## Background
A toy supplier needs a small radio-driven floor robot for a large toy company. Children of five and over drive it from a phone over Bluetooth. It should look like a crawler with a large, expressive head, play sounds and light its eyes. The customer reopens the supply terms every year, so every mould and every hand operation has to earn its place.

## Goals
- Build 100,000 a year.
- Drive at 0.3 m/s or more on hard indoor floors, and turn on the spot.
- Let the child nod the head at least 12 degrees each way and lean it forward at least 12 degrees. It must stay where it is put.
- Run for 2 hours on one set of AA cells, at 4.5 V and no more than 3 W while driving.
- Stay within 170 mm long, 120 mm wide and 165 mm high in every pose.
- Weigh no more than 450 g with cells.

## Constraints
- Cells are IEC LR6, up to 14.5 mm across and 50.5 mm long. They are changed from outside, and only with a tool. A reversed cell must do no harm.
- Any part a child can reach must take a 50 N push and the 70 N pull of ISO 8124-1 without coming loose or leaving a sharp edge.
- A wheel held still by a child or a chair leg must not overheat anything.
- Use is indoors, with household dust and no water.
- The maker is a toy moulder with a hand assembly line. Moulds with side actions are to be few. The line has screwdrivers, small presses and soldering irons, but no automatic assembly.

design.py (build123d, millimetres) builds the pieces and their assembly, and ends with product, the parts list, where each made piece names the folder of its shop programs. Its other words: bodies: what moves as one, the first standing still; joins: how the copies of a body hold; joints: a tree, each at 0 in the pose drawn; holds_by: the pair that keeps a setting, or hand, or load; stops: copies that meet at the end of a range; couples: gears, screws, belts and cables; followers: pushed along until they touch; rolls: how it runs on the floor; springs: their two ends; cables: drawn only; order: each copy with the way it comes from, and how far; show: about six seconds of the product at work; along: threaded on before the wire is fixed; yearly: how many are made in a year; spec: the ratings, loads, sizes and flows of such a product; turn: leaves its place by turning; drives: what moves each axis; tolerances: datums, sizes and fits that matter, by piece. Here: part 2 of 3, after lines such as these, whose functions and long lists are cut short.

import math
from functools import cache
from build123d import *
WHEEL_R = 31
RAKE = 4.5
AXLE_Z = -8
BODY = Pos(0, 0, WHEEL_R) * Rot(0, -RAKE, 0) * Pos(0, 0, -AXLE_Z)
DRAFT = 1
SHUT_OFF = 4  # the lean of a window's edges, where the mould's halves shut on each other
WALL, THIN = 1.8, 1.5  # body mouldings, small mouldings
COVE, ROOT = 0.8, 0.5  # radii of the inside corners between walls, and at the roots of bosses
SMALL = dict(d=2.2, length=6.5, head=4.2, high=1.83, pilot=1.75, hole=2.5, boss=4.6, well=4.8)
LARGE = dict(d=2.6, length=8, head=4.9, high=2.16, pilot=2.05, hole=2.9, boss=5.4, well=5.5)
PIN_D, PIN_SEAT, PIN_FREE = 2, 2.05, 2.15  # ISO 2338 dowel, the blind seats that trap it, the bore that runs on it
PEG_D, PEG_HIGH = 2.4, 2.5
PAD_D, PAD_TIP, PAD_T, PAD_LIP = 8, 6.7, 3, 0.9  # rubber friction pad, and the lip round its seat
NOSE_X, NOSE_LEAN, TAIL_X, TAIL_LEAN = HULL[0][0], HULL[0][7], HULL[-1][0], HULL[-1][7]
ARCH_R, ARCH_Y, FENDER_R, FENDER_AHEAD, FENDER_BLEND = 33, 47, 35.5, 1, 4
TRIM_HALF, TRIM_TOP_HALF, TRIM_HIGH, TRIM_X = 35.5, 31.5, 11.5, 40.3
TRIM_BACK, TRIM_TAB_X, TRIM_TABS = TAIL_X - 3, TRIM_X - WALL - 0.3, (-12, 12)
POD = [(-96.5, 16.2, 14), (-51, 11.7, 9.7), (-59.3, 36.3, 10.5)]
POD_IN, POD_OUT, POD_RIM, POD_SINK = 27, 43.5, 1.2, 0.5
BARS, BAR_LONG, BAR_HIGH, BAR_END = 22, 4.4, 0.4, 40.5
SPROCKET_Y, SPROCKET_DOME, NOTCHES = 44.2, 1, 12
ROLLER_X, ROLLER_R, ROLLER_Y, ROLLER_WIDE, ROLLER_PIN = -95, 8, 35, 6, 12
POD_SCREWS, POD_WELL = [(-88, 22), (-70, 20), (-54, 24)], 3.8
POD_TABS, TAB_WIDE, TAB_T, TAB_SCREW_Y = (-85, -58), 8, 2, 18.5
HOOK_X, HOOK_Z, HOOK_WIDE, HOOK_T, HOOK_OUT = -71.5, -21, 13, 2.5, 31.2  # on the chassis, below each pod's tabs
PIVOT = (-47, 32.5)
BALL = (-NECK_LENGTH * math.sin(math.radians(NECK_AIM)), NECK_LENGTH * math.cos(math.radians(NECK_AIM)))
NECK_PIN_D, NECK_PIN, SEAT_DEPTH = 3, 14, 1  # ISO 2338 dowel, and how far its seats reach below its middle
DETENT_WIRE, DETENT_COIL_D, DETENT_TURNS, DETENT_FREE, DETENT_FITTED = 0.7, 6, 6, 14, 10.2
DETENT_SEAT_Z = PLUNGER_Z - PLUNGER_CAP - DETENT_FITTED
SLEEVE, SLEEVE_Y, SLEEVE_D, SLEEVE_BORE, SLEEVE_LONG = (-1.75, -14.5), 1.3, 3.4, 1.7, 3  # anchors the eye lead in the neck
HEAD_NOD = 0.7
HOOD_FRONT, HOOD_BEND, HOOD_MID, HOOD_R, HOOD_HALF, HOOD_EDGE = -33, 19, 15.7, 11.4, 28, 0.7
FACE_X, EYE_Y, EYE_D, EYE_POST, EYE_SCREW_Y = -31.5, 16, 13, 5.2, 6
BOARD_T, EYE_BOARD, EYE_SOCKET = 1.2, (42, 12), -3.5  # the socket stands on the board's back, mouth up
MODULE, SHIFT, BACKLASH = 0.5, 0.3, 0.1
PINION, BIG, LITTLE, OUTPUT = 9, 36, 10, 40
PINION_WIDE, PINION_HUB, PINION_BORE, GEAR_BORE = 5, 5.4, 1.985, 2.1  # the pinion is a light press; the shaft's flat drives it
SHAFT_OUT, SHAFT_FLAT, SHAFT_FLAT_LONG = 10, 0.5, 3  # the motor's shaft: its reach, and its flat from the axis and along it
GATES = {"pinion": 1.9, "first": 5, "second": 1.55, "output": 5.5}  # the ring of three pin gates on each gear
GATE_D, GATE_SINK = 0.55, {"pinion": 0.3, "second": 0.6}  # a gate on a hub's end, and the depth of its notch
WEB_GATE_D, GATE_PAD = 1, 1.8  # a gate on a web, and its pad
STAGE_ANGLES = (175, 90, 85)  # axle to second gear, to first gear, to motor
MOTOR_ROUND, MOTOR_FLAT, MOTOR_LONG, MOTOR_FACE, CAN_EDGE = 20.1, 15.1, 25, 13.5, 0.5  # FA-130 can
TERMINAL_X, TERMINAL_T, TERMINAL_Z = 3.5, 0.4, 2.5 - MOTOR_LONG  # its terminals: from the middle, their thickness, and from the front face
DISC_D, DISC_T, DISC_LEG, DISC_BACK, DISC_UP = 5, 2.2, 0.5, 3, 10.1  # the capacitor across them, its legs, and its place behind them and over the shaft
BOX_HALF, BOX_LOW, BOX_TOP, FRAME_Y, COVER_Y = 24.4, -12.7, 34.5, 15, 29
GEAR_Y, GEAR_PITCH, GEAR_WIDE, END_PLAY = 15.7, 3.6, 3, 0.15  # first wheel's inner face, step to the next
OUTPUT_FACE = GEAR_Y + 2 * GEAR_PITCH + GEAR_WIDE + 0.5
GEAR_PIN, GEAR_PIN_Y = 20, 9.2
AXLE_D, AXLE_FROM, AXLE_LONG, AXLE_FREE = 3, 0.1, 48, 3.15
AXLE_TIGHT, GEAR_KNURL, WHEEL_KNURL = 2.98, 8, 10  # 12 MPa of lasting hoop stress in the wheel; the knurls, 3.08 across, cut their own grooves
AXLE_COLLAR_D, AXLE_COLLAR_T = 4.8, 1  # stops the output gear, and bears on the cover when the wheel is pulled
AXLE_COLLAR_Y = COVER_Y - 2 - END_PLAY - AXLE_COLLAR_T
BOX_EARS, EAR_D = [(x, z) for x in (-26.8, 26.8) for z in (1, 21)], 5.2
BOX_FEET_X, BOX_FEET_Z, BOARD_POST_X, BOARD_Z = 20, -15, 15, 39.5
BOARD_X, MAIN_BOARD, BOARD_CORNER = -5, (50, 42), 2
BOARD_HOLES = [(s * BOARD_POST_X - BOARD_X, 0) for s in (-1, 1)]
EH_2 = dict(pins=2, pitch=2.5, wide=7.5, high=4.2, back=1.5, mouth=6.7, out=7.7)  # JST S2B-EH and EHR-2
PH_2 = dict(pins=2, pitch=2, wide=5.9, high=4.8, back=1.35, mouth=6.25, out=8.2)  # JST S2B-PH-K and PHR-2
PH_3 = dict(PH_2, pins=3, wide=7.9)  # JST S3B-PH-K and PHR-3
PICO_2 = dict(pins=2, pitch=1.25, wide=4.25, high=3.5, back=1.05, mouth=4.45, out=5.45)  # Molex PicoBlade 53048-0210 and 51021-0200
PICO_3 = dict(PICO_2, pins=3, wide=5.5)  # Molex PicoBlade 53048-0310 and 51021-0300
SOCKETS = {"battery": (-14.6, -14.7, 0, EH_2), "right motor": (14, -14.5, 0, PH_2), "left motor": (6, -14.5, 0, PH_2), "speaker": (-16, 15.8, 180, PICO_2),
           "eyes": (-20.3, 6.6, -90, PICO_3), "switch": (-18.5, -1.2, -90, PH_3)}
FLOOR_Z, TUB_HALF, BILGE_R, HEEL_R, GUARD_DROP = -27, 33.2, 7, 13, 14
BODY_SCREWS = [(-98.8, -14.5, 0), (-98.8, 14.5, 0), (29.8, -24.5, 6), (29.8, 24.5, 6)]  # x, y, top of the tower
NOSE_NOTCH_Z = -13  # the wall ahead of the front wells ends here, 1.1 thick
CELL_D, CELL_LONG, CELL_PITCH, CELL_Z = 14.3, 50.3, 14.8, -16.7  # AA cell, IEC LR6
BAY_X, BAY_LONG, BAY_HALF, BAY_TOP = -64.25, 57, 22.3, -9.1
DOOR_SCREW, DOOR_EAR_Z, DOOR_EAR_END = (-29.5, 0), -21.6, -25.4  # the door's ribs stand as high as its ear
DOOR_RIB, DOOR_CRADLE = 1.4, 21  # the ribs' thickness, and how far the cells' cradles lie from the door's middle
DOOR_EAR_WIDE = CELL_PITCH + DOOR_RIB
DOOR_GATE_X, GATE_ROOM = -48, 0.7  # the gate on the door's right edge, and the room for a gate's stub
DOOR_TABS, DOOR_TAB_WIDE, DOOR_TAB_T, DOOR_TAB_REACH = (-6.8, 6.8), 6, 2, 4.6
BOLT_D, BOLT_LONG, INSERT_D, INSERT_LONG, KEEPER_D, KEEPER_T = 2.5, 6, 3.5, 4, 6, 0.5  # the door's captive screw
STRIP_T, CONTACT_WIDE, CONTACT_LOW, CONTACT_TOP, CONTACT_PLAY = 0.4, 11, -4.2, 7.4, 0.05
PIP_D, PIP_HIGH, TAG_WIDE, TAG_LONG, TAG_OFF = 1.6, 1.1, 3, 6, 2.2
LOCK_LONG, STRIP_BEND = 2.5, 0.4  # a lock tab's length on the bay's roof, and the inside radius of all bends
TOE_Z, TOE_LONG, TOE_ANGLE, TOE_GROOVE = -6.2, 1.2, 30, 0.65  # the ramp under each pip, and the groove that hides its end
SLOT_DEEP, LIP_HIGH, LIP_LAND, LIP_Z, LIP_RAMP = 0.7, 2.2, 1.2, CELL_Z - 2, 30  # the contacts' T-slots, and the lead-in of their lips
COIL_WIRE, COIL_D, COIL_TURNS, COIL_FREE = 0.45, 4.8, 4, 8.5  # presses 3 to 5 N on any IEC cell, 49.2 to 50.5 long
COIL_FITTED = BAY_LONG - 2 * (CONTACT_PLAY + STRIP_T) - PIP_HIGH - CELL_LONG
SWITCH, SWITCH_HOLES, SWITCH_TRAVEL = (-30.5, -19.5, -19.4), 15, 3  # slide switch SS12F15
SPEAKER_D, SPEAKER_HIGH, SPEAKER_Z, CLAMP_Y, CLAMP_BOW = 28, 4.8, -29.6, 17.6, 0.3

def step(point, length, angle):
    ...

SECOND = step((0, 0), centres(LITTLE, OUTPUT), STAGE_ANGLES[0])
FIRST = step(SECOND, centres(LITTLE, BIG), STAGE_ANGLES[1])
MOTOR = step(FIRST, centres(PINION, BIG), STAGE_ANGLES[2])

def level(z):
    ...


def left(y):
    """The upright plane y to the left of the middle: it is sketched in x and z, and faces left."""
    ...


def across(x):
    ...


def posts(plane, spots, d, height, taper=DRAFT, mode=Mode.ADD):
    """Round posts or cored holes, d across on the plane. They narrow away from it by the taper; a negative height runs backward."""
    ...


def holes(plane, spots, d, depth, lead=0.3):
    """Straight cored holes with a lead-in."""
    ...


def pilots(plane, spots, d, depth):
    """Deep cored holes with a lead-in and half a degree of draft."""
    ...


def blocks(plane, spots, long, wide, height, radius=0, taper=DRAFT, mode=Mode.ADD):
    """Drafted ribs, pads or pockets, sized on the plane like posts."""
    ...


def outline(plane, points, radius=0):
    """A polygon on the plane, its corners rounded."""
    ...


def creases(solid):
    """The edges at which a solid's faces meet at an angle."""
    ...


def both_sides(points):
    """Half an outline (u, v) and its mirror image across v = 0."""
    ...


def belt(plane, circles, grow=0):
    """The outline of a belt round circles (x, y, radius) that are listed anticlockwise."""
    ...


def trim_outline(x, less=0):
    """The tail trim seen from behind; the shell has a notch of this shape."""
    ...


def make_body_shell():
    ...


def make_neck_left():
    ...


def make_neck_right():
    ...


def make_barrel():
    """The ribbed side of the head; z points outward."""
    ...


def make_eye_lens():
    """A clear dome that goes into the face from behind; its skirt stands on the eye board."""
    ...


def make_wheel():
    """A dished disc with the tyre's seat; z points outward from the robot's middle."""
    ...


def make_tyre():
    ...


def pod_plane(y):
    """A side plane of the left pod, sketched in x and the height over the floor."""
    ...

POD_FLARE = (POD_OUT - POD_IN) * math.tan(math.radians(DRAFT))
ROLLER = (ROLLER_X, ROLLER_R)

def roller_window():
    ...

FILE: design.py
@cache
def make_pod_shell_left():
    panel = POD_OUT - POD_SINK
    with BuildPart() as pod:
        loft([belt(pod_plane(POD_IN), POD, POD_FLARE), belt(pod_plane(POD_OUT), POD)], ruled=True)
        fillet(pod.faces().sort_by(Axis.Y)[0].edges(), 0.5)
        extrude(belt(pod_plane(panel), POD, -POD_RIM), 1, mode=Mode.SUBTRACT)
        # Tread bars
        track = belt(Plane.XY, POD, POD_FLARE).wire()
        with BuildPart():
            for k in range(BARS):
                spot, way = track @ ((k + 0.3) / BARS), track % ((k + 0.3) / BARS)
                bar = Plane(pod_plane(POD_IN) * Pos(spot) * Rot(0, 0, math.degrees(math.atan2(way.Y, way.X))))
                blocks(bar, [(0, 0)], BAR_LONG + 0.4, 2.4, BAR_END - POD_IN)
            loft([belt(pod_plane(POD_IN), POD, POD_FLARE + BAR_HIGH), belt(pod_plane(POD_OUT), POD, BAR_HIGH)], ruled=True, mode=Mode.INTERSECT)
        # False sprockets
        for x, z, radius in POD[:2]:
            hub = Plane(pod_plane(0) * Pos(x, z))
            with BuildSketch(Plane(hub * Rot(90, 0, 0))):
                with BuildLine():
                    Polyline((0, SPROCKET_Y + SPROCKET_DOME), (0, panel - 0.5), (radius - 0.7, panel - 0.5), (radius - 0.8, SPROCKET_Y - 0.5), (radius - 1.3, SPROCKET_Y))
                    TangentArc((0, SPROCKET_Y + SPROCKET_DOME), (radius - 1.3, SPROCKET_Y), tangent=(1, 0))
                make_face()
            revolve(axis=Axis(hub.origin, hub.z_dir))
            with BuildSketch(hub.offset(POD_OUT + 0.05)):
                with PolarLocations(radius - 0.8, NOTCHES):
                    SlotOverall(0.38 * radius, 0.16 * radius)
            extrude(amount=2, mode=Mode.SUBTRACT)
        # The hollow, with bosses for three screws and the roller's pin
        with BuildPart(mode=Mode.SUBTRACT) as hollow:
            loft([belt(pod_plane(POD_IN), POD, POD_FLARE - WALL), belt(pod_plane(panel - THIN), POD, -WALL)], ruled=True)
            fillet(hollow.faces().sort_by(Axis.Y)[0].edges(), COVE)
            for x, z, radius in POD[:2]:
                posts(pod_plane(panel - THIN), [(x, z)], 2 * radius - 6.5, 1.4, 30)
            posts(pod_plane(POD_IN + POD_WELL), POD_SCREWS, SMALL["boss"], 14, -0.5, Mode.SUBTRACT)
            posts(pod_plane(ROLLER_Y + ROLLER_WIDE / 2 + 0.2), [ROLLER], 4.4, 6, -DRAFT, Mode.SUBTRACT)
        add(roller_window(), mode=Mode.SUBTRACT)
        # A scallop inside the rim clears the plate's gate
        posts(pod_plane(POD_IN), [step(POD[0], POD[0][2] + POD_FLARE - WALL + GATE_ROOM - 3, 180 + RAKE)], 6, WALL, mode=Mode.SUBTRACT)
        pilots(pod_plane(POD_IN + POD_WELL), POD_SCREWS, SMALL["pilot"], 10.2)
        holes(pod_plane(ROLLER_Y + ROLLER_WIDE / 2 + 0.2), [ROLLER], PIN_SEAT, (ROLLER_PIN - ROLLER_WIDE) / 2 - 0.2)
    return pod.part


def make_pod_shell_right():
    with BuildPart() as pod:
        add(make_pod_shell_left())
        mirror(about=Plane.XZ, mode=Mode.REPLACE)
    return pod.part


@cache
def make_pod_plate_left():
    """Closes the pod. It drops on the chassis's hook by a window, and is screwed down by two tabs."""
    with BuildPart() as plate:
        extrude(belt(pod_plane(POD_IN), POD, POD_FLARE - WALL - 0.15), WALL)
        posts(pod_plane(POD_IN + WALL), POD_SCREWS, SMALL["well"] + 2.8, POD_WELL - WALL)
        posts(pod_plane(POD_IN), POD_SCREWS, SMALL["well"], POD_WELL - THIN, mode=Mode.SUBTRACT)
        holes(pod_plane(POD_IN + POD_WELL), POD_SCREWS, SMALL["hole"], -THIN, 0)
        boss = ROLLER_Y - ROLLER_WIDE / 2 - 0.2
        posts(pod_plane(boss), [ROLLER], 4.4, POD_IN + 1 - boss, -DRAFT)
        holes(pod_plane(boss), [ROLLER], PIN_SEAT, (ROLLER_WIDE - ROLLER_PIN) / 2 - 0.1)
        blocks(left(POD_IN), [(x, -TAB_T / 2) for x in POD_TABS], TAB_WIDE, TAB_T + 0.1, TAB_SCREW_Y - 3.3 - POD_IN, 0, 0.5)
        holes(level(1), [(x, -TAB_SCREW_Y) for x in POD_TABS], SMALL["hole"], -TAB_T - 2, 0)
        blocks(left(POD_IN), [(HOOK_X, HOOK_Z - HOOK_T - 0.15)], HOOK_WIDE + 0.6, 2 * HOOK_T + 0.6, WALL, 0, 0, Mode.SUBTRACT)
    return plate.part


def make_pod_plate_right():
    with BuildPart() as plate:
        add(make_pod_plate_left())
        mirror(about=Plane.XZ, mode=Mode.REPLACE)
    return plate.part


def make_roller():
    """Hard and crowned, so that it skids sideways in turns."""
    half = ROLLER_WIDE / 2
    with BuildPart() as roller:
        with BuildSketch(Plane.XZ):
            with BuildLine():
                Polyline((ROLLER_R - 0.8, half), (ROLLER_R - 2, half), (ROLLER_R - 2.1, 0.8), (2.4, 0.8), (2.3, half), (PIN_FREE / 2 + 0.2, half), (PIN_FREE / 2, half - 0.2), (PIN_FREE / 2, 0))
                mirror(about=Plane.XZ)
                ThreePointArc((ROLLER_R - 0.8, half), (ROLLER_R, 0), (ROLLER_R - 0.8, -half))
            make_face()
        revolve(axis=Axis.Z)
    return roller.part


def teeth(plane, count, shift, backlash=0):
    """An involute gear outline, 20 degrees; a tooth points along x."""
    pressure = math.radians(20)
    pitch = MODULE * count / 2
    base, tip, root = pitch * math.cos(pressure), pitch + MODULE * (1 + shift), pitch - MODULE * (1.25 - shift)
    involute = lambda a: math.tan(a) - a
    thick = MODULE * (math.pi / 2 + 2 * shift * math.tan(pressure)) - backlash
    half = lambda r: math.degrees(thick / (2 * pitch) + involute(pressure) - involute(math.acos(min(base / r, 1))))
    start = max(base, root - 0.1)
    at = lambda r, way: step((0, 0), r, way * half(r))
    with BuildSketch() as tooth:
        with BuildLine():
            for way in (-1, 1):
                ThreePointArc(at(start, way), at((start + tip) / 2, way), at(tip, way))
            Line(at(tip, -1), at(tip, 1))
            Polyline(at(start, -1), at(root - 0.3, -1), at(root - 0.3, 1), at(start, 1))
        make_face()
    with BuildSketch(plane) as gear:
        Circle(root)
        with PolarLocations(0, count):
            add(tooth.sketch)
    return gear.sketch


def gear_wheel(z, count, wide):
    """A toothed rim on a web in its middle."""
    extrude(teeth(level(z), count, -SHIFT, BACKLASH), wide)
    for face, way in ((z, 1), (z + wide, -1)):
        posts(level(face), [(0, 0)], MODULE * count - 4.6, way * 0.75, 10, Mode.SUBTRACT)


def gate_spots(name):
    return [step((0, 0), GATES[name], 60 + 120 * k) for k in range(3)]


def gate_notches(name, z, way):
    """Three notches across a hub's end, in which the stubs of the pin gates lie below the thrust face; way points into the hub."""
    sink = GATE_SINK[name]
    for spot in gate_spots(name):
        blocks(Plane(level(z) * Pos(*spot) * Rot(0, 0, math.degrees(math.atan2(spot[1], spot[0])))), [(0, 0)], 2.4, 1.3, way * sink, 0, 10, Mode.SUBTRACT)
    posts(level(z + way * sink), gate_spots(name), GATE_D, -way * (sink - 0.1), 0)


def gate_pads(name, z, way):
    """Three pads on a web, level with the rim, for pin gates whose stubs stand clear of everything; way points into the gear."""
    posts(level(z), gate_spots(name), GATE_PAD, way, -10)


def make_pinion():
    """Its plain hub takes the flat of the motor's shaft, and stops on the flat's end. Like all gears, z is the distance from the robot's middle."""
    end = MOTOR_FACE + SHAFT_OUT
    hub = end - SHAFT_FLAT_LONG
    with BuildPart() as pinion:
        extrude(teeth(level(hub), PINION, SHIFT), -PINION_WIDE)
        posts(level(hub), [(0, 0)], PINION_HUB, SHAFT_FLAT_LONG)
        holes(level(hub - PINION_WIDE), [(0, 0)], PINION_BORE, PINION_WIDE, 0.15)
        with BuildSketch(level(hub)):
            Circle(PINION_BORE / 2)
            split(bisect_by=across(SHAFT_FLAT + 0.01), keep=Keep.BOTTOM)
        extrude(amount=SHAFT_FLAT_LONG, mode=Mode.SUBTRACT)
        gate_notches("pinion", end, -1)
    return pinion.part


def make_first_gear():
    with BuildPart() as gear:
        gear_wheel(GEAR_Y, BIG, GEAR_WIDE)
        posts(level(GEAR_Y), [(0, 0)], 4.4, 1.5, 0)
        extrude(teeth(level(GEAR_Y + 2), LITTLE, SHIFT), 2 * GEAR_PITCH - 2)
        holes(level(GEAR_Y), [(0, 0)], GEAR_BORE, 12, 0.2)
        gate_pads("first", GEAR_Y, 1)
    return gear.part


def make_second_gear():
    with BuildPart() as gear:
        gear_wheel(GEAR_Y + GEAR_PITCH, BIG, GEAR_WIDE)
        posts(level(FRAME_Y + END_PLAY), [(0, 0)], 3.85, GEAR_PITCH + 2, 0)
        extrude(teeth(level(GEAR_Y + GEAR_PITCH + 2), LITTLE, SHIFT), COVER_Y - 2 - END_PLAY - GEAR_Y - GEAR_PITCH - 2)
        holes(level(FRAME_Y + END_PLAY), [(0, 0)], GEAR_BORE, 12, 0.2)
        gate_notches("second", FRAME_Y + END_PLAY, 1)
    return gear.part


def make_output_gear():
    with BuildPart() as gear:
        gear_wheel(GEAR_Y + 2 * GEAR_PITCH, OUTPUT, OUTPUT_FACE - GEAR_Y - 2 * GEAR_PITCH)
        posts(level(FRAME_Y + END_PLAY), [(0, 0)], 5.5, 9, -0.5)
        posts(level(AXLE_COLLAR_Y), [(0, 0)], 5.5, -1, 0)
        holes(level(AXLE_COLLAR_Y), [(0, 0)], AXLE_TIGHT, -12, 0.3)
        gate_pads("output", OUTPUT_FACE, -1)
    return gear.part


def make_axle():
    """Hardened, with a headed collar, and knurled under the output gear and the wheel."""
    # The knurls are drawn plain
    with BuildPart() as axle:
        posts(level(AXLE_FROM), [(0, 0)], AXLE_D, AXLE_LONG, 0)
        chamfer(axle.edges().filter_by(GeomType.CIRCLE), 0.3)
        posts(level(AXLE_COLLAR_Y), [(0, 0)], AXLE_COLLAR_D, AXLE_COLLAR_T, 0)
        chamfer(axle.edges().filter_by(GeomType.CIRCLE).group_by(SortBy.RADIUS)[-1], 0.2)
    return axle.part


def box_outline(plane, less=0):
    x = BOX_HALF - less
    with BuildSketch(plane) as shape:
        Polygon((-x, BOX_LOW + less), (x, BOX_LOW + less), (x, BOX_TOP - less), (-x, BOX_TOP - less), align=None)
        fillet(vertices().group_by(Axis.Y)[0], 13 - less)
        fillet(vertices().group_by(Axis.Y)[-1], 6.5 - less)
    return shape.sketch


def make_gearbox_frame():
    """Holds both motors crosswise, each in a cup that opens to the other side."""
    web = 0.8
    with BuildPart() as half:
        loft([box_outline(left(0), -0.25), box_outline(left(FRAME_Y))], ruled=True)
        with BuildPart(mode=Mode.SUBTRACT) as pocket:
            loft([box_outline(left(web), 1.6), box_outline(left(FRAME_Y), 1.4)], ruled=True)
            blocks(left(FRAME_Y), [(MOTOR[0] - 5, MOTOR[1] + 5)], MOTOR_ROUND + 13.2, MOTOR_FLAT + 13.2, -FRAME_Y, 4, -0.5, Mode.SUBTRACT)
            posts(left(FRAME_Y), [FIRST, SECOND], 5, -FRAME_Y, -0.5, Mode.SUBTRACT)
            posts(left(FRAME_Y), [(0, 0)], 6.2, -FRAME_Y, -0.5, Mode.SUBTRACT)
            fillet(creases(pocket.part).filter_by(lambda e: 1 - FRAME_Y < e.center().Y < -web - 1), COVE)
            fillet(pocket.faces().sort_by(Axis.Y)[-1].edges(), COVE - 0.1)
        posts(left(FRAME_Y), BOX_EARS, EAR_D, -FRAME_Y, -0.5)
        blocks(left(FRAME_Y), [(x * 0.935, z) for x, z in BOX_EARS], 2.4, 3.2, -FRAME_Y, 0, -0.5)
        pilots(left(FRAME_Y), BOX_EARS, SMALL["pilot"], web - FRAME_Y)
        # The axles' bore runs right through, and bears them where it is narrowest, in the middle
        pilots(left(FRAME_Y), [(0, 0)], AXLE_FREE + 2 * FRAME_Y * math.tan(math.radians(0.5)), -FRAME_Y)
        # A raised thrust ring keeps the first gear's gates off the motor's cup
        posts(left(FRAME_Y), [FIRST], 4.8, GEAR_Y - END_PLAY - FRAME_Y, 0)
        holes(left(FRAME_Y), [FIRST], PIN_D + 0.71, GEAR_Y - END_PLAY - FRAME_Y, 0)
        # The gear pins' seats close on them at the bottom
        pilots(left(FRAME_Y), [FIRST, SECOND], PIN_D + 0.11, GEAR_PIN_Y - FRAME_Y)
        # The notch over the other motor's terminals
        blocks(left(FRAME_Y), [(-MOTOR[0], BOX_TOP)], 14, 5, 4.5 - FRAME_Y, 0, mode=Mode.SUBTRACT)
    with BuildPart() as rooms:
        with BuildSketch(left(MOTOR_FACE)):
            with Locations(MOTOR):
                RectangleRounded(MOTOR_ROUND + 0.2, MOTOR_FLAT + 0.2, 4)
        extrude(amount=MOTOR_FACE + web, dir=(0, 1, 0), taper=-0.5)
        fillet(rooms.faces().sort_by(Axis.Y)[0].edges(), CAN_EDGE)
        posts(left(MOTOR_FACE), [MOTOR], 6.2, FRAME_Y - MOTOR_FACE, 0)
        posts(left(-web), [FIRST, SECOND], 2.4, GEAR_PIN_Y + web - 1.2, 0.5)
    with BuildPart() as frame:
        add([half.part, Rot(0, 0, 180) * half.part])
        # Feet for the chassis screws and posts for the main board
        feet, tops = [(s * BOX_FEET_X, 0) for s in (-1, 1)], [(s * BOARD_POST_X, 0) for s in (-1, 1)]
        with BuildPart():
            posts(level(BOX_FEET_Z), feet, LARGE["boss"], 11, 0)
            posts(level(BOX_TOP - 1), tops, SMALL["boss"], BOARD_Z - BOX_TOP + 1, 0)
            extrude(box_outline(left(0), 1.2), 5, both=True, mode=Mode.SUBTRACT)
        add([rooms.part, Rot(0, 0, 180) * rooms.part], mode=Mode.SUBTRACT)
        holes(level(BOX_FEET_Z), feet, LARGE["pilot"], 6.9)
        holes(level(BOARD_Z), tops, SMALL["pilot"], -6)
    return frame.part


def make_gearbox_cover():
    """Drawn as the left one; turned half round, it is the right one."""
    inner, tail = COVER_Y - THIN, (-MOTOR[0], MOTOR[1])
    with BuildPart() as cover:
        loft([box_outline(left(FRAME_Y)), box_outline(left(COVER_Y), 0.25)], ruled=True)
        fillet(cover.faces().sort_by(Axis.Y)[0].edges(), COVE + THIN)
        with BuildPart(mode=Mode.SUBTRACT) as hollow:
            loft([box_outline(left(FRAME_Y), 1.4), box_outline(left(inner), 1.65)], ruled=True)
            fillet(hollow.faces().sort_by(Axis.Y)[0].edges(), COVE)
        # Two ears take screws, two carry pegs
        posts(left(FRAME_Y), BOX_EARS, EAR_D, THIN, 0)
        blocks(left(FRAME_Y), [(x * 0.935, z) for x, z in BOX_EARS], 2.4, 4, THIN, 0, 0)
        holes(left(FRAME_Y), BOX_EARS[::3], SMALL["hole"], THIN, 0)
        posts(left(FRAME_Y), BOX_EARS[1:3], SMALL["pilot"] - 0.1, -PEG_HIGH, 0)
        # Seats for the gear pins, and the axle's bearing
        first_end = GEAR_Y + 2 * GEAR_PITCH + END_PLAY
        posts(left(first_end), [FIRST], 4.4, inner - first_end, -DRAFT)
        posts(left(inner - 0.5), [SECOND], 4.4, 0.5, 0)
        posts(left(COVER_Y), [FIRST, SECOND], 5, 1.7, 15)
        holes(left(first_end), [FIRST], PIN_SEAT, GEAR_PIN_Y + GEAR_PIN + 0.4 - first_end)
        holes(left(inner - 0.5), [SECOND], PIN_SEAT, GEAR_PIN_Y + GEAR_PIN + 0.9 - inner)
        posts(left(inner - 0.5), [(0, 0)], 6.2, 0.5, 0)
        posts(left(COVER_Y), [(0, 0)], 6.6, TUB_HALF + 0.3 - COVER_Y)
        holes(left(inner - 0.5), [(0, 0)], AXLE_FREE, 8)
        # A post keeps the pinion from walking off its shaft
        posts(left(MOTOR_FACE + SHAFT_OUT + 0.6), [MOTOR], 2.6, inner - MOTOR_FACE - SHAFT_OUT - 0.6, -DRAFT)
        # A tube holds the other motor by its rear boss
        back = MOTOR_LONG - MOTOR_FACE + 0.1
        posts(left(back), [tail], 12.6, inner - back, -0.5)
        posts(left(back), [tail], 10.2, inner - back, 0.5, Mode.SUBTRACT)
        fillet(cover.edges().filter_by(GeomType.CIRCLE).filter_by(lambda e: (e.arc_center - left(inner).from_local_coords(tail)).length < 0.01), ROOT)
    return cover.part


def make_motor_can():
    """FA-130 can with its end bell and terminals; the shaft points along z from the front face."""
    with BuildPart() as can:
        with BuildSketch():
            Circle(MOTOR_ROUND / 2)
            Rectangle(MOTOR_ROUND, MOTOR_FLAT, mode=Mode.INTERSECT)
        extrude(amount=-MOTOR_LONG)
        fillet(can.edges().group_by(Axis.Z)[-1], CAN_EDGE)
        posts(Plane.XY, [(0, 0)], 6.15, 1.7, 0)
        posts(level(-MOTOR_LONG), [(0, 0)], 10, -2.3, 0)
        blocks(level(-MOTOR_LONG), [(0, MOTOR_FLAT / 2 + 0.6)], 8.5, 1.6, 5, 0, 0)
        blocks(level(TERMINAL_Z - 1), [(s * TERMINAL_X, MOTOR_FLAT / 2 + 2.3) for s in (-1, 1)], TERMINAL_T, 2, 2, 0, 0)
        holes(level(1.7), [(0, 0)], PIN_D + 0.05, -MOTOR_LONG - 4, 0)
    return can.part


def make_motor_shaft():
    with BuildPart() as shaft:
        posts(level(SHAFT_OUT), [(0, 0)], PIN_D, -38, 0)
        chamfer(shaft.edges().filter_by(GeomType.CIRCLE), 0.2)
        blocks(level(SHAFT_OUT), [(SHAFT_FLAT + PIN_D / 2, 0)], PIN_D, PIN_D, -SHAFT_FLAT_LONG, 0, 0, Mode.SUBTRACT)
    return shaft.part


def make_motor_capacitor():
    """A ceramic disc that quiets the brushes. It lies over the end bell, with its legs spread to the motor's terminals."""
    spread = TERMINAL_X - (TERMINAL_T + DISC_LEG) / 2
    with BuildPart() as capacitor:
        posts(level(-DISC_T / 2), [(0, 0)], DISC_D, DISC_T, 0)
        fillet(capacitor.edges().filter_by(GeomType.CIRCLE), DISC_T / 3)
        with BuildLine() as leg:
            FilletPolyline((1, 0.5), (spread, DISC_BACK - 0.8), (spread, DISC_BACK + 1), radius=DISC_LEG)
        with BuildSketch(Plane(leg.line @ 0, z_dir=leg.line % 0)):
            Circle(DISC_LEG / 2)
        mirror(sweep(), about=Plane.YZ)
    return capacitor.part


def make_main_board():
    """Power switch, 3.3 V converter, Bluetooth module, motor driver and audio amplifier."""
    with BuildPart() as board:
        with BuildSketch():
            RectangleRounded(*MAIN_BOARD, BOARD_CORNER)
            with Locations(*BOARD_HOLES):
                Circle(SMALL["hole"] / 2, mode=Mode.SUBTRACT)
        extrude(amount=BOARD_T)
    return board.part


def outer_pin(size):
    """How far a connector's first and last pins lie from its middle."""
    return (size["pins"] - 1) * size["pitch"] / 2


def side_socket(size):
    """A side-entry socket; the origin is in the middle of its pins, and its mouth looks to -y."""
    wide, high, deep, mouth = size["wide"], size["high"], size["back"] + size["mouth"], left(size["mouth"])
    with BuildPart() as socket:
        blocks(mouth, [(0, high / 2)], wide, high, -deep, 0, 0)
        blocks(mouth, [(0, high / 2)], wide - 1.1, high - 1.4, 2.6 - deep, 0, 0, Mode.SUBTRACT)
        blocks(mouth, [(0, high - 0.4)], 1.2, 1, 3.6 - deep, 0, 0, Mode.SUBTRACT)
    return socket.part


def keyed_plug(size):
    """A plug with its key, where it sits in its socket."""
    wide, high, deep, mouth = size["wide"], size["high"], size["back"] + size["mouth"], left(size["mouth"])
    with BuildPart() as plug:
        blocks(mouth, [(0, high / 2)], wide - 1.06, high - 1.36, 2.7 - deep, 0, 0)
        blocks(mouth, [(0, high - 0.4)], 1, 0.7, 4.1 - deep, 0, 0)
        blocks(mouth, [(0, high / 2 + 0.15)], wide - 0.1, high - 0.3, size["out"] - size["mouth"], 0, 0)
        holes(left(size["out"]), [(k * size["pitch"] - outer_pin(size), high / 2) for k in range(size["pins"])], 0.75 * size["pitch"], -1.5, 0)
    return plug.part


def make_socket():
    return side_socket(PH_2)


def make_plug():
    return keyed_plug(PH_2)


def make_battery_socket():
    return side_socket(EH_2)


def make_battery_plug():
    return keyed_plug(EH_2)


def make_speaker_socket():
    return side_socket(PICO_2)


def make_speaker_plug():
    return keyed_plug(PICO_2)


def make_eyes_socket():
    return side_socket(PICO_3)


def make_eyes_plug():
    return keyed_plug(PICO_3)


def make_switch_socket():
    return side_socket(PH_3)


def make_switch_plug():
    return keyed_plug(PH_3)


def tub(wall):
    """The chassis as one solid, or the room inside it."""
    floor, lean = FLOOR_Z + wall, math.tan(math.radians(DRAFT))
    plans = []
    for z in (floor, 0):
        nose, tail, less = NOSE_X - 0.25 * z + wall, TRIM_X + 0.1 * z - wall, wall - lean * z
        plans.append(outline(level(z), both_sides([(nose, 24.1 - less), (-40.3 + less, 25.7 - less), (-38 + less, 37 - less), (tail, 37 - less)]), 2))
    with BuildPart() as body:
        loft(plans, ruled=True)
        with BuildSketch(across(0)):
            Polygon((wall - TUB_HALF - lean, 1), (wall - TUB_HALF - lean * (floor - 0.5), floor - 0.5), (TUB_HALF - wall + lean * (floor - 0.5), floor - 0.5), (TUB_HALF - wall + lean, 1), align=None)
            fillet(vertices().group_by(Axis.Y)[0], BILGE_R - wall)
        extrude(amount=110, both=True, mode=Mode.INTERSECT)
        # The heel is rounded
        with BuildSketch(left(0)):
            Polygon((-120, floor - 0.5), (TRIM_X - 2 - wall, floor - 0.5), (TRIM_X + 1 - wall, 1), (-120, 1), align=None)
            fillet(vertices().group_by(Axis.Y)[0].sort_by(Axis.X)[-1], HEEL_R - wall)
        extrude(amount=40, both=True, mode=Mode.INTERSECT)
    return body.part


def contact_places():
    """Each battery contact: the end of the bay (1 is the rear), its middle, and its width."""
    return [(end, end * y, wide) for end in (1, -1) for y, wide in ((-CELL_PITCH, CONTACT_WIDE), (CELL_PITCH / 2, CONTACT_WIDE + CELL_PITCH))]


def roof_slots():
    """Where the contacts' tabs and tags pass the bay's roof: the middle of each slot, and its width."""
    spots = {CONTACT_WIDE: [(0, 2 * TAG_OFF + TAG_WIDE)], CONTACT_WIDE + CELL_PITCH: [(u, TAG_WIDE) for u in BRIDGE_PIPS]}
    return [((BAY_X + end * (BAY_LONG / 2 - 0.5), y + u), long + 0.6) for end, y, wide in contact_places() for u, long in spots[wide]]


def axle_slots(reach=40):
    mouth = 3.5 + (26 - AXLE_Z) * math.tan(math.radians(SHUT_OFF))
    with BuildPart() as slots:
        with BuildSketch(left(TUB_HALF - WALL - 0.8)):
            with Locations((0, AXLE_Z)):
                Circle(3.5)
            Polygon((-3.5, AXLE_Z), (3.5, AXLE_Z), (mouth, 26), (-mouth, 26), align=None)
        extrude(amount=reach - TUB_HALF)
        mirror(about=Plane.XZ)
    return slots.part


def tab_notches(reach=30):
    with BuildPart() as notches:
        blocks(level(-TAB_T - 0.05), [(x, s * (reach + 21.5) / 2) for x in POD_TABS for s in (-1, 1)], TAB_WIDE + 0.2, reach - 21.5, 3, 0, -SHUT_OFF)
    return notches.part

def hook_strips(face=None):
    """The flats that rise from the pods' hooks to the seam and let the core reach them; with a face, the core's steel that lies on them."""
    flare = (HOOK_T - HOOK_Z) * math.tan(math.radians(SHUT_OFF))
    with BuildPart() as strips:
        for s in (-1, 1):
            ends = ((HOOK_Z - HOOK_T, HOOK_WIDE / 2 + 0.5, face or 25.6), (0, HOOK_WIDE / 2 + 0.5 + flare, face + flare if face else 25.3))
            loft([outline(level(z), [(HOOK_X + u, s * y) for y, u in both_sides([(23.6, half), (out, half)])]) for z, half, out in ends], ruled=True)
    return strips.part


def door_windows():
    with BuildPart() as windows:
        blocks(level(FLOOR_Z), [(BAY_X - BAY_LONG / 2 - 0.9, y) for y in DOOR_TABS], 2.9, DOOR_TAB_WIDE + 1.1, WALL + DOOR_TAB_T + 0.5, 0, SHUT_OFF)
    return windows.part


def make_chassis():
    floor, rear, front = FLOOR_Z + WALL, BAY_X + BAY_LONG / 2, BAY_X - BAY_LONG / 2
    roof, ear = BAY_TOP + THIN, DOOR_EAR_Z + KEEPER_T
    feet, feet_z = [(s * BOX_FEET_X, 0) for s in (-1, 1)], BOX_FEET_Z + AXLE_Z
    clamps = [(0, -CLAMP_Y), (0, CLAMP_Y)]
    tab_screws = [(x, s * TAB_SCREW_Y) for x in POD_TABS for s in (-1, 1)]
    switch_screws = [(SWITCH[0], SWITCH[1] + s * SWITCH_HOLES / 2) for s in (-1, 1)]
    with BuildPart() as room:
        add(tub(WALL))
        # Battery bay, screw towers and pedestals
        blocks(level(roof), [(BAY_X, 0)], BAY_LONG + 2 * THIN, 2 * (BAY_HALF + THIN + 0.3), floor - roof, 1, -0.5, Mode.SUBTRACT)
        fillet(creases(room.part).filter_by(lambda e: e.center().Z < -1), COVE)
        for x, y, top in BODY_SCREWS:
            posts(level(top), [(x, y)], LARGE["well"] + 2.5, floor - top, -0.5, Mode.SUBTRACT)
        blocks(level(roof), [(front - THIN - 0.9, y) for x, y, top in BODY_SCREWS[:2]], 2.2, 5.6, floor - roof, 0, -0.5, Mode.SUBTRACT)
        blocks(level(NOSE_NOTCH_Z + WALL), [(x - 3, y) for x, y, top in BODY_SCREWS[:2]], 6, LARGE["well"] + 3.1, floor - NOSE_NOTCH_Z - WALL, 0, -0.5, Mode.SUBTRACT)
        blocks(level(FLOOR_Z + 6.5), [(x + 5, y) for x, y, top in BODY_SCREWS[2:]], 10, LARGE["well"] + 3.1, -5.5, 0, -0.5, Mode.SUBTRACT)
        posts(level(feet_z), feet, LARGE["well"] + 2.7, floor - feet_z, -DRAFT, Mode.SUBTRACT)
        blocks(level(ear + THIN), [(DOOR_EAR_END + 1.9 - 8, 0)], 16, DOOR_EAR_WIDE + 0.4 + 2 * THIN, floor - ear - THIN, 4.5, -DRAFT, Mode.SUBTRACT)
    with BuildPart() as chassis:
        add(tub(0))
        # The mudguards carry the wheel arches on below the seam
        for s in (-1, 1):
            top = [(32.4, 32), (TRIM_X, 32), (TRIM_X, TRIM_HALF), (36.6, 38), (35.8, 44.5), (34.2, ARCH_Y), (32.4, ARCH_Y)]
            tip = [(33, 31), (TRIM_X - 1.6, 31), (TRIM_X - 1.6, 33.5), (35, 35), (34.5, 44), (34, ARCH_Y - 0.5), (33, ARCH_Y - 0.5)]
            loft([outline(level(z), [(x, s * y) for x, y in plan]) for z, plan in ((0, top), (-GUARD_DROP, tip))], ruled=True)
            blocks(level(0), [(35.6, s * 34.1)], 3.6, 1.8, -7, 0.6, 2, Mode.SUBTRACT)
            # A ledge closes the shell's flare behind the pod
            extrude(outline(level(-THIN), [(-46, s * 25), (-39, s * 25), (-38.5, s * 32.5), (-40, s * 32.5), (-46, s * 26.3)]), THIN)
        # A flat for the gate
        blocks(level(0), [(TRIM_X - 0.5, 0)], 1, 8, -1.5, 0, 0)
        add(room.part, mode=Mode.SUBTRACT)
        # Walls behind the wheels
        with BuildPart():
            for s in (-1, 1):
                extrude(outline(across(0), [(s * (TUB_HALF - WALL), 0), (s * TUB_HALF, 0), (s * (TUB_HALF - 0.3), 24), (s * (TUB_HALF - WALL + 0.3), 24)]), 35, both=True)
            posts(left(-40), [(0, AXLE_Z)], 2 * WHEEL_R, 80, 0, Mode.INTERSECT)
        add(axle_slots(), mode=Mode.SUBTRACT)
        # Towers above the seam, and ribs that locate the shell's rim
        for x, y, top in BODY_SCREWS:
            if top > 0:
                posts(level(top), [(x, y)], LARGE["well"] + 2.5, -top, -0.5)
        blocks(level(2), [(-71.5, s * 21.4) for s in (-1, 1)], 1.2, 2.6, -2, 0, -0.5)
        blocks(level(0), [(-71.5, s * 22) for s in (-1, 1)], 1.3, 3.9, roof, 0, -0.5)
        # The bay for three AA cells, with T-slots for the contacts. Their lips keep a reversed cell off the plus pip
        with BuildPart(mode=Mode.SUBTRACT) as bay:
            blocks(level(BAY_TOP), [(BAY_X, 0)], BAY_LONG, 2 * BAY_HALF, FLOOR_Z - BAY_TOP, 0, -0.5)
            fillet(bay.edges().group_by(Axis.Z)[-1].filter_by(lambda e: abs(e.center().Y) > 1), COVE)
            with BuildPart(mode=Mode.SUBTRACT):
                ramp = LIP_Z - (LIP_HIGH - LIP_LAND) / math.tan(math.radians(LIP_RAMP))
                for end in (-1, 1):
                    lip = [(-1, BAY_TOP), (LIP_HIGH, BAY_TOP), (LIP_HIGH - 0.1, LIP_Z), (LIP_LAND, ramp), (-1, ramp)]
                    extrude(outline(left(0), [(BAY_X + end * (BAY_LONG / 2 - u), z) for u, z in lip]), BAY_HALF + 1, both=True)
                for end, y, wide in contact_places():
                    blocks(level(BAY_TOP), [(BAY_X + end * BAY_LONG / 2, y)], 2 * SLOT_DEEP, wide + 0.1, ramp - BAY_TOP, 0, -0.5, Mode.SUBTRACT)
                    blocks(level(BAY_TOP), [(BAY_X + end * BAY_LONG / 2, y)], 6, wide - 2.4, ramp - BAY_TOP, 0, -0.5, Mode.SUBTRACT)
            blocks(level(BAY_TOP), [(BAY_X, s * CELL_PITCH / 2) for s in (-1, 1)], 36, 1.3, -3.5, 0, 2, Mode.SUBTRACT)
            # The pocket for the door's ear, and the grooves for the contacts' toes
            blocks(level(ear), [(DOOR_EAR_END + 0.2 - 8, 0)], 16, DOOR_EAR_WIDE + 0.4, FLOOR_Z - ear, 3.2, -DRAFT)
            toes = [(x, k * CELL_PITCH) for x in (front, rear) for k in (-1, 0, 1)]
            blocks(level(CELL_Z + TOE_Z + 0.4), toes, 2 * TOE_GROOVE, TAG_WIDE + 0.4, FLOOR_Z - CELL_Z - TOE_Z - 0.4, 0, -0.5)
        # A notch in the bay's mouth clears the door's gate
        blocks(level(FLOOR_Z), [(DOOR_GATE_X, BAY_HALF)], 5, 2 * GATE_ROOM + 0.2, WALL, 0, mode=Mode.SUBTRACT)
        for spot, wide in roof_slots():
            blocks(level(BAY_TOP), [spot], 1, wide, THIN, 0, 0, Mode.SUBTRACT)
        # Windows for the door's tabs, and the boss for its screw's insert
        add(door_windows(), mode=Mode.SUBTRACT)
        posts(level(ear + THIN), [DOOR_SCREW], 2 * INSERT_D, INSERT_LONG + 1)
        holes(level(ear), [DOOR_SCREW], INSERT_D, INSERT_LONG, 0)
        holes(level(ear + INSERT_LONG), [DOOR_SCREW], BOLT_D + 0.4, 1.3, 0)
        # Screw wells
        for x, y, top in [*BODY_SCREWS, *[(x, y, feet_z) for x, y in feet]]:
            posts(level(top - WALL), [(x, y)], LARGE["well"], FLOOR_Z - top, -0.5, Mode.SUBTRACT)
            holes(level(top), [(x, y)], LARGE["hole"], -WALL, 0)
        # The front wells open through the sloping nose as square-topped notches, which leave no feather edge
        blocks(level(NOSE_NOTCH_Z), [(x - 3, y) for x, y, top in BODY_SCREWS[:2]], 6, LARGE["well"] + 0.3, FLOOR_Z - NOSE_NOTCH_Z, 0, -0.5, Mode.SUBTRACT)
        # Hooks for the pods, and tied bosses and notches for their tabs
        add(hook_strips())
        with BuildPart():
            blocks(level(HOOK_Z - HOOK_T), [(HOOK_X, s * (HOOK_OUT + 25) / 2) for s in (-1, 1)], HOOK_WIDE, HOOK_OUT - 25, 2 * HOOK_T)
            blocks(level(HOOK_Z), [(HOOK_X, s * (POD_IN + WALL / 2)) for s in (-1, 1)], HOOK_WIDE + 1, WALL + 0.3, HOOK_T, 0, -3, Mode.SUBTRACT)
            blocks(level(HOOK_Z), [(HOOK_X, s * (POD_IN - 1)) for s in (-1, 1)], HOOK_WIDE - 4, 3, HOOK_T, 0, -DRAFT, Mode.SUBTRACT)
        posts(level(-TAB_T - 0.05), tab_screws, SMALL["boss"], roof + TAB_T + 0.05, -DRAFT)
        blocks(level(-TAB_T - 0.05), [(x, math.copysign(TAB_SCREW_Y + 3.4, y)) for x, y in tab_screws], 1.4, 3.6, roof + TAB_T + 0.05, 0, -DRAFT)
        holes(level(-TAB_T - 0.05), tab_screws, SMALL["pilot"], -5.5)
        add(tab_notches(), mode=Mode.SUBTRACT)
        # Switch
        posts(level(SWITCH[2]), switch_screws, SMALL["boss"], floor - SWITCH[2] - 0.5, -DRAFT)
        holes(level(SWITCH[2]), switch_screws, SMALL["pilot"], -6.6)
        blocks(level(floor + 0.1), [SWITCH[:2]], 3.6, 3.6 + SWITCH_TRAVEL, -WALL - 0.1, 0.5, -5, Mode.SUBTRACT)
        # Speaker well with sound holes
        well = SPEAKER_Z - 0.7
        posts(level(FLOOR_Z), [(0, 0)], SPEAKER_D + 4.2, well - THIN - FLOOR_Z, 4)
        posts(level(FLOOR_Z), clamps, SMALL["boss"], well - 0.9 - FLOOR_Z, 2)
        posts(level(floor), clamps, SMALL["boss"], SPEAKER_Z + SPEAKER_HIGH - floor, 0)
        posts(level(SPEAKER_Z), [(0, 0)], SPEAKER_D + 0.2, floor - SPEAKER_Z, -2, Mode.SUBTRACT)
        posts(level(SPEAKER_Z), [(0, 0)], SPEAKER_D - 2.4, well - SPEAKER_Z, 0, Mode.SUBTRACT)
        holes(level(SPEAKER_Z + SPEAKER_HIGH), clamps, SMALL["pilot"], -5.5)
        holes(level(well), [(0, 0), *[step((0, 0), r, 360 * k / n) for r, n in ((4.8, 6), (9.6, 12)) for k in range(n)]], 2, -THIN, 0)
    return chassis.part


def make_tail_trim():
    """Fills the notch in the shell's tail. Its tabs lie behind the chassis's rim and behind the shell."""
    face = Plane((TRIM_X, 0, 0), z_dir=(1, 0, -TAIL_LEAN))
    with BuildPart() as trim:
        loft([trim_outline(TRIM_BACK, 0.1), trim_outline(TRIM_X + 1, 0.25)], ruled=True)
        split(bisect_by=face, keep=Keep.BOTTOM)
        fillet(trim.faces().sort_by(Axis.X)[-1].edges().filter_by(lambda e: e.center().Z > 1), 0.6)
        with BuildPart(mode=Mode.SUBTRACT):
            loft([trim_outline(TRIM_BACK, THIN), trim_outline(TRIM_X + 1, THIN + 0.1)], ruled=True)
            split(bisect_by=face.offset(-WALL), keep=Keep.BOTTOM)
        # Two ribs bear on the chassis's screw towers
        for _, y, top in BODY_SCREWS[2:]:
            extrude(outline(level(0), [(x, y + v) for x, v in both_sides([(TRIM_BACK, 0.45), (TRIM_BACK + 4.6, 0.55)])]), top - 2)
        for y in TRIM_TABS:
            blocks(across(TRIM_TAB_X), [(y, -0.6)], 8, 2.8, -1.2, 0, 0)
            blocks(across(TRIM_X - 1), [(y, 0.7)], 8, 1.4, -2.3, 0, 0)
            blocks(across(TRIM_BACK), [(y, TRIM_HIGH + 0.6)], 8, 2.8, 1, 0, 0)
    return trim.part


def make_battery_door():
    """A ribbed tray that hooks in by two tabs and closes with one captive screw on its middle line."""
    front, top = BAY_X - BAY_LONG / 2, FLOOR_Z + WALL
    long, wide, high = BAY_LONG - 0.2, 2 * BAY_HALF - 0.1, DOOR_EAR_Z - FLOOR_Z
    ear, ear_long = [((front + 0.1 + DOOR_EAR_END) / 2, 0)], DOOR_EAR_END - front - 0.1
    with BuildPart() as door:
        # Two cradles under the cells, and a rim along each side
        blocks(level(top), [(BAY_X + s * DOOR_CRADLE, 0) for s in (-1, 1)], DOOR_RIB, wide - 1, high - WALL)
        posts(across(front), [(k * CELL_PITCH, CELL_Z) for k in (-1, 0, 1)], CELL_D + 0.4, BAY_LONG, 0, Mode.SUBTRACT)
        blocks(level(FLOOR_Z), [(BAY_X, 0)], long, wide, WALL, 0.6)
        blocks(level(top), [(BAY_X, s * (wide - DOOR_RIB - 0.2) / 2) for s in (-1, 1)], long - 1.4, DOOR_RIB, high - WALL)
        # Two ribs lie between the cells. They start at the tabs and run on round the ear, where a cross rib ties them to the screw's boss
        with BuildPart():
            blocks(level(FLOOR_Z), ear, ear_long, DOOR_EAR_WIDE, high, 3)
            blocks(level(top), [(ear[0][0] - 5, 0)], ear_long + 10 - 2 * DOOR_RIB, DOOR_EAR_WIDE - 2 * DOOR_RIB, high, 1.6, -DRAFT, Mode.SUBTRACT)
        blocks(level(top), [DOOR_SCREW], DOOR_RIB, DOOR_EAR_WIDE - 1, high - WALL)
        posts(level(FLOOR_Z), [DOOR_SCREW], 8, high)
        posts(level(FLOOR_Z), [DOOR_SCREW], LARGE["well"], high - THIN, mode=Mode.SUBTRACT)
        holes(level(DOOR_EAR_Z), [DOOR_SCREW], LARGE["hole"], -THIN, 0)
        tip, back = front - DOOR_TAB_REACH, top + 0.15 + DOOR_TAB_T
        tab = outline(left(0), [(front - 1.9, FLOOR_Z), (front + 4.6, FLOOR_Z), (front + 4.6, top), (front + 2, back), (tip, back),
                                (tip, top + 0.5), (tip + 0.5, top + 0.15), (front - 2, top + 0.15)])
        for y in DOOR_TABS:
            extrude(tab.moved(Pos(0, y, 0)), DOOR_TAB_WIDE / 2, both=True)
    return door.part


TAG_R, TAG_HOLE, TAG_EYE, STRIP_K = 0.8, 1.4, CONTACT_TOP + TAG_LONG - 1.6, 0.38
END_PIPS, BRIDGE_PIPS, END_LOCKS = [0], [-CELL_PITCH / 2, CELL_PITCH / 2], [-TAG_OFF]
LOCK_ROOT = BAY_TOP + THIN - CELL_Z - STRIP_BEND  # where a lock tab starts to bend over the roof


def bend_allowance(angle, k=STRIP_K):
    return math.radians(angle) * (STRIP_BEND + k * STRIP_T)


def contact_edge(pips):
    """The plate's outline: it narrows toward the end that enters the slot."""
    half = (CONTACT_WIDE + pips[-1] - pips[0]) / 2
    return [(u, v) for v, u in both_sides([(CONTACT_LOW, half), (0, half), (CONTACT_TOP, half - 0.3)])]


def finger(spots, start, root, angle, long):
    """Tabs that run along y from start to root and bend there, toward the cells if the angle is positive."""
    way, side = math.copysign(1, root - start), math.copysign(1, angle)
    centre = (root, STRIP_T / 2 + side * (STRIP_BEND + STRIP_T / 2))
    bent = lambda radius, share: step(centre, radius, side * (way * share * abs(angle) - 90))
    faces = []
    with BuildSketch(across(0)) as section:
        with BuildLine():
            for radius in (STRIP_BEND, STRIP_BEND + STRIP_T):
                faces.append([(start, bent(radius, 0)[1]), step(bent(radius, 1), way * long, way * angle)])
                Line(faces[-1][0], bent(radius, 0))
                if angle:
                    ThreePointArc(*[bent(radius, share) for share in (0, 0.5, 1)])
                Line(bent(radius, 1), faces[-1][1])
            for inner, outer in zip(*faces):
                Line(inner, outer)
        make_face()
    for u in spots:
        extrude(section.sketch.moved(Pos(u, 0, 0)), TAG_WIDE / 2, both=True)


def contact(pips, locks, tag, locked=True):
    """A plate with embossed pips: each meets a cell's plus pole or centres a spring. y runs up from the cells' axis, and z toward the cells."""
    with BuildPart() as strip:
        with BuildSketch():
            Polygon(*contact_edge(pips), align=None)
            if tag:
                with Locations((TAG_OFF, CONTACT_TOP + TAG_LONG / 2 - 1)):
                    RectangleRounded(TAG_WIDE, TAG_LONG + 2, TAG_R)
                with Locations((TAG_OFF, TAG_EYE)):
                    Circle(TAG_HOLE / 2, mode=Mode.SUBTRACT)
        extrude(amount=STRIP_T, dir=(0, 0, 1))
        for z, mode in ((STRIP_T, Mode.ADD), (0, Mode.SUBTRACT)):
            posts(level(z), [(u, 0) for u in pips], PIP_D + 2 * PIP_HIGH, PIP_HIGH, 45, mode)
        # A toe under each pip leads the cell's pole up on to the plate
        finger(pips, CONTACT_LOW, TOE_Z, -TOE_ANGLE, TOE_LONG)
        # The lock tabs pass the bay's roof straight, and are then bent down on it
        finger(locks, CONTACT_TOP, LOCK_ROOT, 90 * locked, LOCK_LONG + (0 if locked else bend_allowance(90, 0.5)))
    return strip.part


def make_end_contact():
    return contact(END_PIPS, END_LOCKS, True)


def make_bridge_contact():
    return contact(BRIDGE_PIPS, BRIDGE_PIPS, False)


def make_speaker_clamp():
    """A springy bar over the speaker's magnet, which its button bows up."""
    with BuildPart() as clamp:
        with BuildSketch():
            SlotCenterToCenter(2 * CLAMP_Y, 7, rotation=90)
            Circle(6)
            with Locations((0, -CLAMP_Y), (0, CLAMP_Y)):
                Circle(SMALL["hole"] / 2, mode=Mode.SUBTRACT)
        extrude(amount=THIN)
        posts(Plane.XY, [(0, 0)], 8, -CLAMP_BOW, 30)
    return clamp.part


def make_speaker():
    """28 mm, 8 ohm, 0.5 W; it sounds toward -z."""
    radius = SPEAKER_D / 2
    with BuildPart() as speaker:
        with BuildSketch(Plane.XZ):
            Polygon((0, 0.6), (4, 1.2), (radius - 1.5, 0.5), (radius - 1.3, 0), (radius, 0), (radius, 2), (7.5, 2.8), (7.5, SPEAKER_HIGH), (0, SPEAKER_HIGH), align=None)
        revolve(axis=Axis.Z)
        blocks(Plane(level(2) * Rot(0, 0, -45)), [(-10.5, 0)], 3, 8, 1, 0, 0)
    return speaker.part


def make_switch_body():
    """SS12F15: the mounting plate lies on z = 0, and the knob points down."""
    with BuildPart() as body:
        blocks(Plane.XY, [(0, 0)], 5.7, SWITCH_HOLES + 4.5, 0.4, 0.5, 0)
        blocks(Plane.XY, [(0, 0)], 5.7, 10.5, 5, 0, 0)
        blocks(level(5), [(0, 3 * k) for k in (-1, 0, 1)], 1.4, 0.4, 3, 0, 0)
        holes(Plane.XY, [(0, s * SWITCH_HOLES / 2) for s in (-1, 1)], 2.3, 0.4, 0)
        blocks(Plane.XY, [(0, 0)], 3.1, 3 + SWITCH_TRAVEL, 0.4, 0, 0, Mode.SUBTRACT)
        blocks(level(0.4), [(0, 0)], 4.6, 6.4 + SWITCH_TRAVEL, 3.1, 0, 0, Mode.SUBTRACT)
    return body.part


def make_switch_knob():
    with BuildPart() as knob:
        blocks(level(0.45), [(0, 0)], 4.5, 6, 3, 0, 0)
        blocks(level(0.45), [(0, 0)], 3, 3, -9.5, 0, 0)
    return knob.part


def make_cell():
    with BuildPart() as cell:
        posts(Plane.XY, [(0, 0)], CELL_D, CELL_LONG - 1.2, 0)
        fillet(cell.edges().filter_by(GeomType.CIRCLE), 0.5)
        posts(level(CELL_LONG), [(0, 0)], 5.1, -1.2, 0)
    return cell.part


def make_friction_pad():
    with BuildPart() as pad:
        posts(Plane.XY, [(0, 0)], PAD_D, -PAD_T, math.degrees(math.atan((PAD_D - PAD_TIP) / 2 / PAD_T)))
    return pad.part


def pin(d, length):
    with BuildPart() as dowel:
        posts(Plane.XY, [(0, 0)], d, length, 0)
        chamfer(dowel.edges().filter_by(GeomType.CIRCLE), d / 10)
    return dowel.part


def make_gear_pin():
    return pin(PIN_D, GEAR_PIN)


def make_neck_pin():
    return pin(NECK_PIN_D, NECK_PIN)


def make_roller_pin():
    return pin(PIN_D, ROLLER_PIN)


def screw(size):
    """A thread-forming pan head screw with a cross recess; its head bears on z = 0."""
    r, head, high = size["d"] / 2, size["head"] / 2, size["high"]
    with BuildPart() as bolt:
        with BuildSketch(Plane.XZ):
            Polygon((0, -size["length"]), (0.2 * r, -size["length"]), (r, 1.6 * r - size["length"]), (r, 0), (head, 0), (head, 0.58 * high), (0.67 * head, high), (0, high), align=None)
        revolve(axis=Axis.Z)
        for long, wide in ((2 * r, 0.45 * r), (0.45 * r, 2 * r)):
            blocks(level(high), [(0, 0)], long, wide, -0.55 * high, 0, 0, Mode.SUBTRACT)
    return bolt.part


def make_small_screw():
    return screw(SMALL)


def make_large_screw():
    return screw(LARGE)


def make_door_screw():
    """ISO 7045."""
    r = BOLT_D / 2
    with BuildPart() as bolt:
        with BuildSketch(Plane.XZ):
            Polygon((0, -BOLT_LONG), (r - 0.3, -BOLT_LONG), (r, 0.3 - BOLT_LONG), (r, 0), (2 * r, 0), (2 * r, 0.95), (1.45, 2.1), (0, 2.1), align=None)
        revolve(axis=Axis.Z)
        for long, wide in ((2 * r, 0.45 * r), (0.45 * r, 2 * r)):
            blocks(level(2.1), [(0, 0)], long, wide, -1.2, 0, 0, Mode.SUBTRACT)
    return bolt.part


def ring(d, bore, height):
    with BuildPart() as tube:
        posts(Plane.XY, [(0, 0)], d, height, 0)
        holes(Plane.XY, [(0, 0)], bore, height, 0)
    return tube.part


def make_door_insert():
    return ring(INSERT_D, BOLT_D, -INSERT_LONG)


def make_screw_keeper():
    """A nylon washer that grips the door screw's thread, so that the screw stays in the open door."""
    return ring(KEEPER_D, BOLT_D, KEEPER_T)


def make_cell_spring():
    """The room that the coil takes as fitted."""
    return ring(COIL_D, COIL_D - 2 * COIL_WIRE, COIL_FITTED)


def make_neck_spring():
    """The room that the coil takes as fitted."""
    return ring(DETENT_COIL_D, DETENT_COIL_D - 2 * DETENT_WIRE, DETENT_FITTED)


def make_lead_sleeve():
    return ring(SLEEVE_D, SLEEVE_BORE, SLEEVE_LONG)


# Where the groups lie
BOX = BODY * Pos(0, 0, AXLE_Z)
SIDES = [BOX, BOX * Rot(0, 0, 180)]  # the right drive is the left one turned half round
OUT = Plane.XZ.location
BOARD = BOX * Pos(BOARD_X, 0, BOARD_Z)
NECK = BODY * Pos(PIVOT[0], 0, PIVOT[1])
HEAD = NECK * Pos(BALL[0], 0, BALL[1]) * Rot(0, RAKE - HEAD_NOD, 0)
FACE = HEAD * Plane((FACE_X, 0, HOOD_MID), x_dir=(0, -1, 0), z_dir=(-1, 0, 0)).location
EYE_PLACE = FACE * Pos(0, 0, -THIN - EYE_POST - BOARD_T)
UPWARD = Rot(180, 0, 0)  # a screw that is driven from below
EYE_PLUG = EYE_PLACE * Pos(0, EYE_SOCKET, 0) * UPWARD
DETENT_SEAT = BODY * Pos(PIVOT[0], 0, DETENT_SEAT_Z)


def meshed(turn, count, mate, toward):
    """The turn at which a pinion's teeth lie in the gaps of a wheel."""
    return toward + 180 + 180 / mate - (turn - toward) * count / mate


SECOND_TURN = meshed(0, OUTPUT, LITTLE, STAGE_ANGLES[0])
FIRST_TURN = meshed(SECOND_TURN, BIG, LITTLE, STAGE_ANGLES[1])
PINION_TURN = meshed(FIRST_TURN, BIG, PINION, STAGE_ANGLES[2])


def in_pod(s, spot, y):
    """A place in the left (-1) or right (1) pod, with z toward the robot's middle."""
    return Pos(spot[0], s * y, spot[1]) * Rot(s * 90, 0, 0)


def contact_place(end, y):
    return BODY * Plane((BAY_X + end * (BAY_LONG / 2 - CONTACT_PLAY), y, CELL_Z), x_dir=(0, -end, 0), z_dir=(-end, 0, 0)).location


SPRING_SEATS = [contact_place(end, k * CELL_PITCH) * Pos(0, 0, STRIP_T) for k, end in ((-1, -1), (0, 1), (1, -1))]  # at each cell's minus pole


def socket_place(name):
    x, y, turn, _ = SOCKETS[name]
    return BOARD * Pos(x, y, BOARD_T) * Rot(0, 0, turn)


if __name__ == "__main__":
    wheel, tyre, axle, roller, barrel, lens = make_wheel(), make_tyre(), make_axle(), make_roller(), make_barrel(), make_eye_lens()
    pinion, first_gear, second_gear, output_gear = make_pinion(), make_first_gear(), make_second_gear(), make_output_gear()
    cover, can, shaft, gear_pin, roller_pin = make_gearbox_cover(), make_motor_can(), make_motor_shaft(), make_gear_pin(), make_roller_pin()
    end_contact, bridge_contact, cell, socket, plug = make_end_contact(), make_bridge_contact(), make_cell(), make_socket(), make_plug()
    small, large, spring, capacitor = make_small_screw(), make_large_screw(), make_cell_spring(), make_motor_capacitor()
    assembly = Compound(children=[
        BODY * make_chassis(),  # Chassis-1
        BODY * make_body_shell(),  # Body shell-1
        BODY * make_tail_trim(),  # Tail trim-1
        BODY * make_battery_door(),  # Battery door-1
        *[contact_place(end, y) * end_contact for end, y, _ in contact_places()[::2]],  # End contact
        *[contact_place(end, y) * bridge_contact for end, y, _ in contact_places()[1::2]],  # Bridge contact
        *[seat * spring for seat in SPRING_SEATS],  # Cell spring
        *[seat * Pos(0, 0, COIL_FITTED) * cell for seat in SPRING_SEATS],  # Cell
        BODY * Pos(SWITCH) * make_switch_body(),  # Switch body-1
        BODY * Pos(SWITCH) * Pos(0, SWITCH_TRAVEL / 2, 0) * make_switch_knob(),  # Switch knob-1
        BODY * Pos(0, 0, SPEAKER_Z) * make_speaker(),  # Speaker-1
        BODY * Pos(0, 0, SPEAKER_Z + SPEAKER_HIGH) * make_speaker_clamp(),  # Speaker clamp-1
        BOX * make_gearbox_frame(),  # Gearbox frame-1
        *[side * cover for side in SIDES],  # Gearbox cover
        *[side * OUT * Pos(*MOTOR, MOTOR_FACE) * can for side in SIDES],  # Motor can
        *[side * OUT * Pos(*MOTOR, MOTOR_FACE) * Rot(0, 0, PINION_TURN) * shaft for side in SIDES],  # Motor shaft
        *[side * OUT * Pos(*MOTOR, MOTOR_FACE) * Pos(0, DISC_UP, TERMINAL_Z - DISC_BACK) * Rot(90, 0, 0) * capacitor for side in SIDES],  # Motor capacitor
        *[side * OUT * Pos(*MOTOR) * Rot(0, 0, PINION_TURN) * pinion for side in SIDES],  # Pinion
        *[side * OUT * Pos(*FIRST) * Rot(0, 0, FIRST_TURN) * first_gear for side in SIDES],  # First gear
        *[side * OUT * Pos(*SECOND) * Rot(0, 0, SECOND_TURN) * second_gear for side in SIDES],  # Second gear
        *[side * OUT * output_gear for side in SIDES],  # Output gear
        *[side * OUT * Pos(*spot, GEAR_PIN_Y) * gear_pin for side in SIDES for spot in (FIRST, SECOND)],  # Gear pin
        *[side * OUT * axle for side in SIDES],  # Axle
        *[side * OUT * wheel for side in SIDES],  # Wheel
        *[side * OUT * tyre for side in SIDES],  # Tyre
        BOARD * make_main_board(),  # Main board-1
        *[socket_place(f"{name} motor") * socket for name in ("right", "left")],  # Socket
        *[socket_place(f"{name} motor") * plug for name in ("right", "left")],  # Plug
        socket_place("battery") * make_battery_socket(),  # Battery socket-1
        socket_place("battery") * make_battery_plug(),  # Battery plug-1
        socket_place("speaker") * make_speaker_socket(),  # Speaker socket-1
        socket_place("speaker") * make_speaker_plug(),  # Speaker plug-1
        socket_place("eyes") * make_eyes_socket(),  # Eyes socket-1
        socket_place("eyes") * make_eyes_plug(),  # Eyes plug-1
        socket_place("switch") * make_switch_socket(),  # Switch socket-1
        socket_place("switch") * make_switch_plug(),  # Switch plug-1
        BODY * make_pod_shell_left(),  # Left pod shell-1
        BODY * make_pod_shell_right(),  # Right pod shell-1
        BODY * make_pod_plate_left(),  # Left pod plate-1
        BODY * make_pod_plate_right(),  # Right pod plate-1
        *[in_pod(s, ROLLER, ROLLER_Y) * roller for s in (-1, 1)],  # Roller
        *[in_pod(s, ROLLER, ROLLER_Y + ROLLER_PIN / 2) * roller_pin for s in (-1, 1)],  # Roller pin
        NECK * make_neck_left(),  # Left neck half-1
        NECK * make_neck_right(),  # Right neck half-1
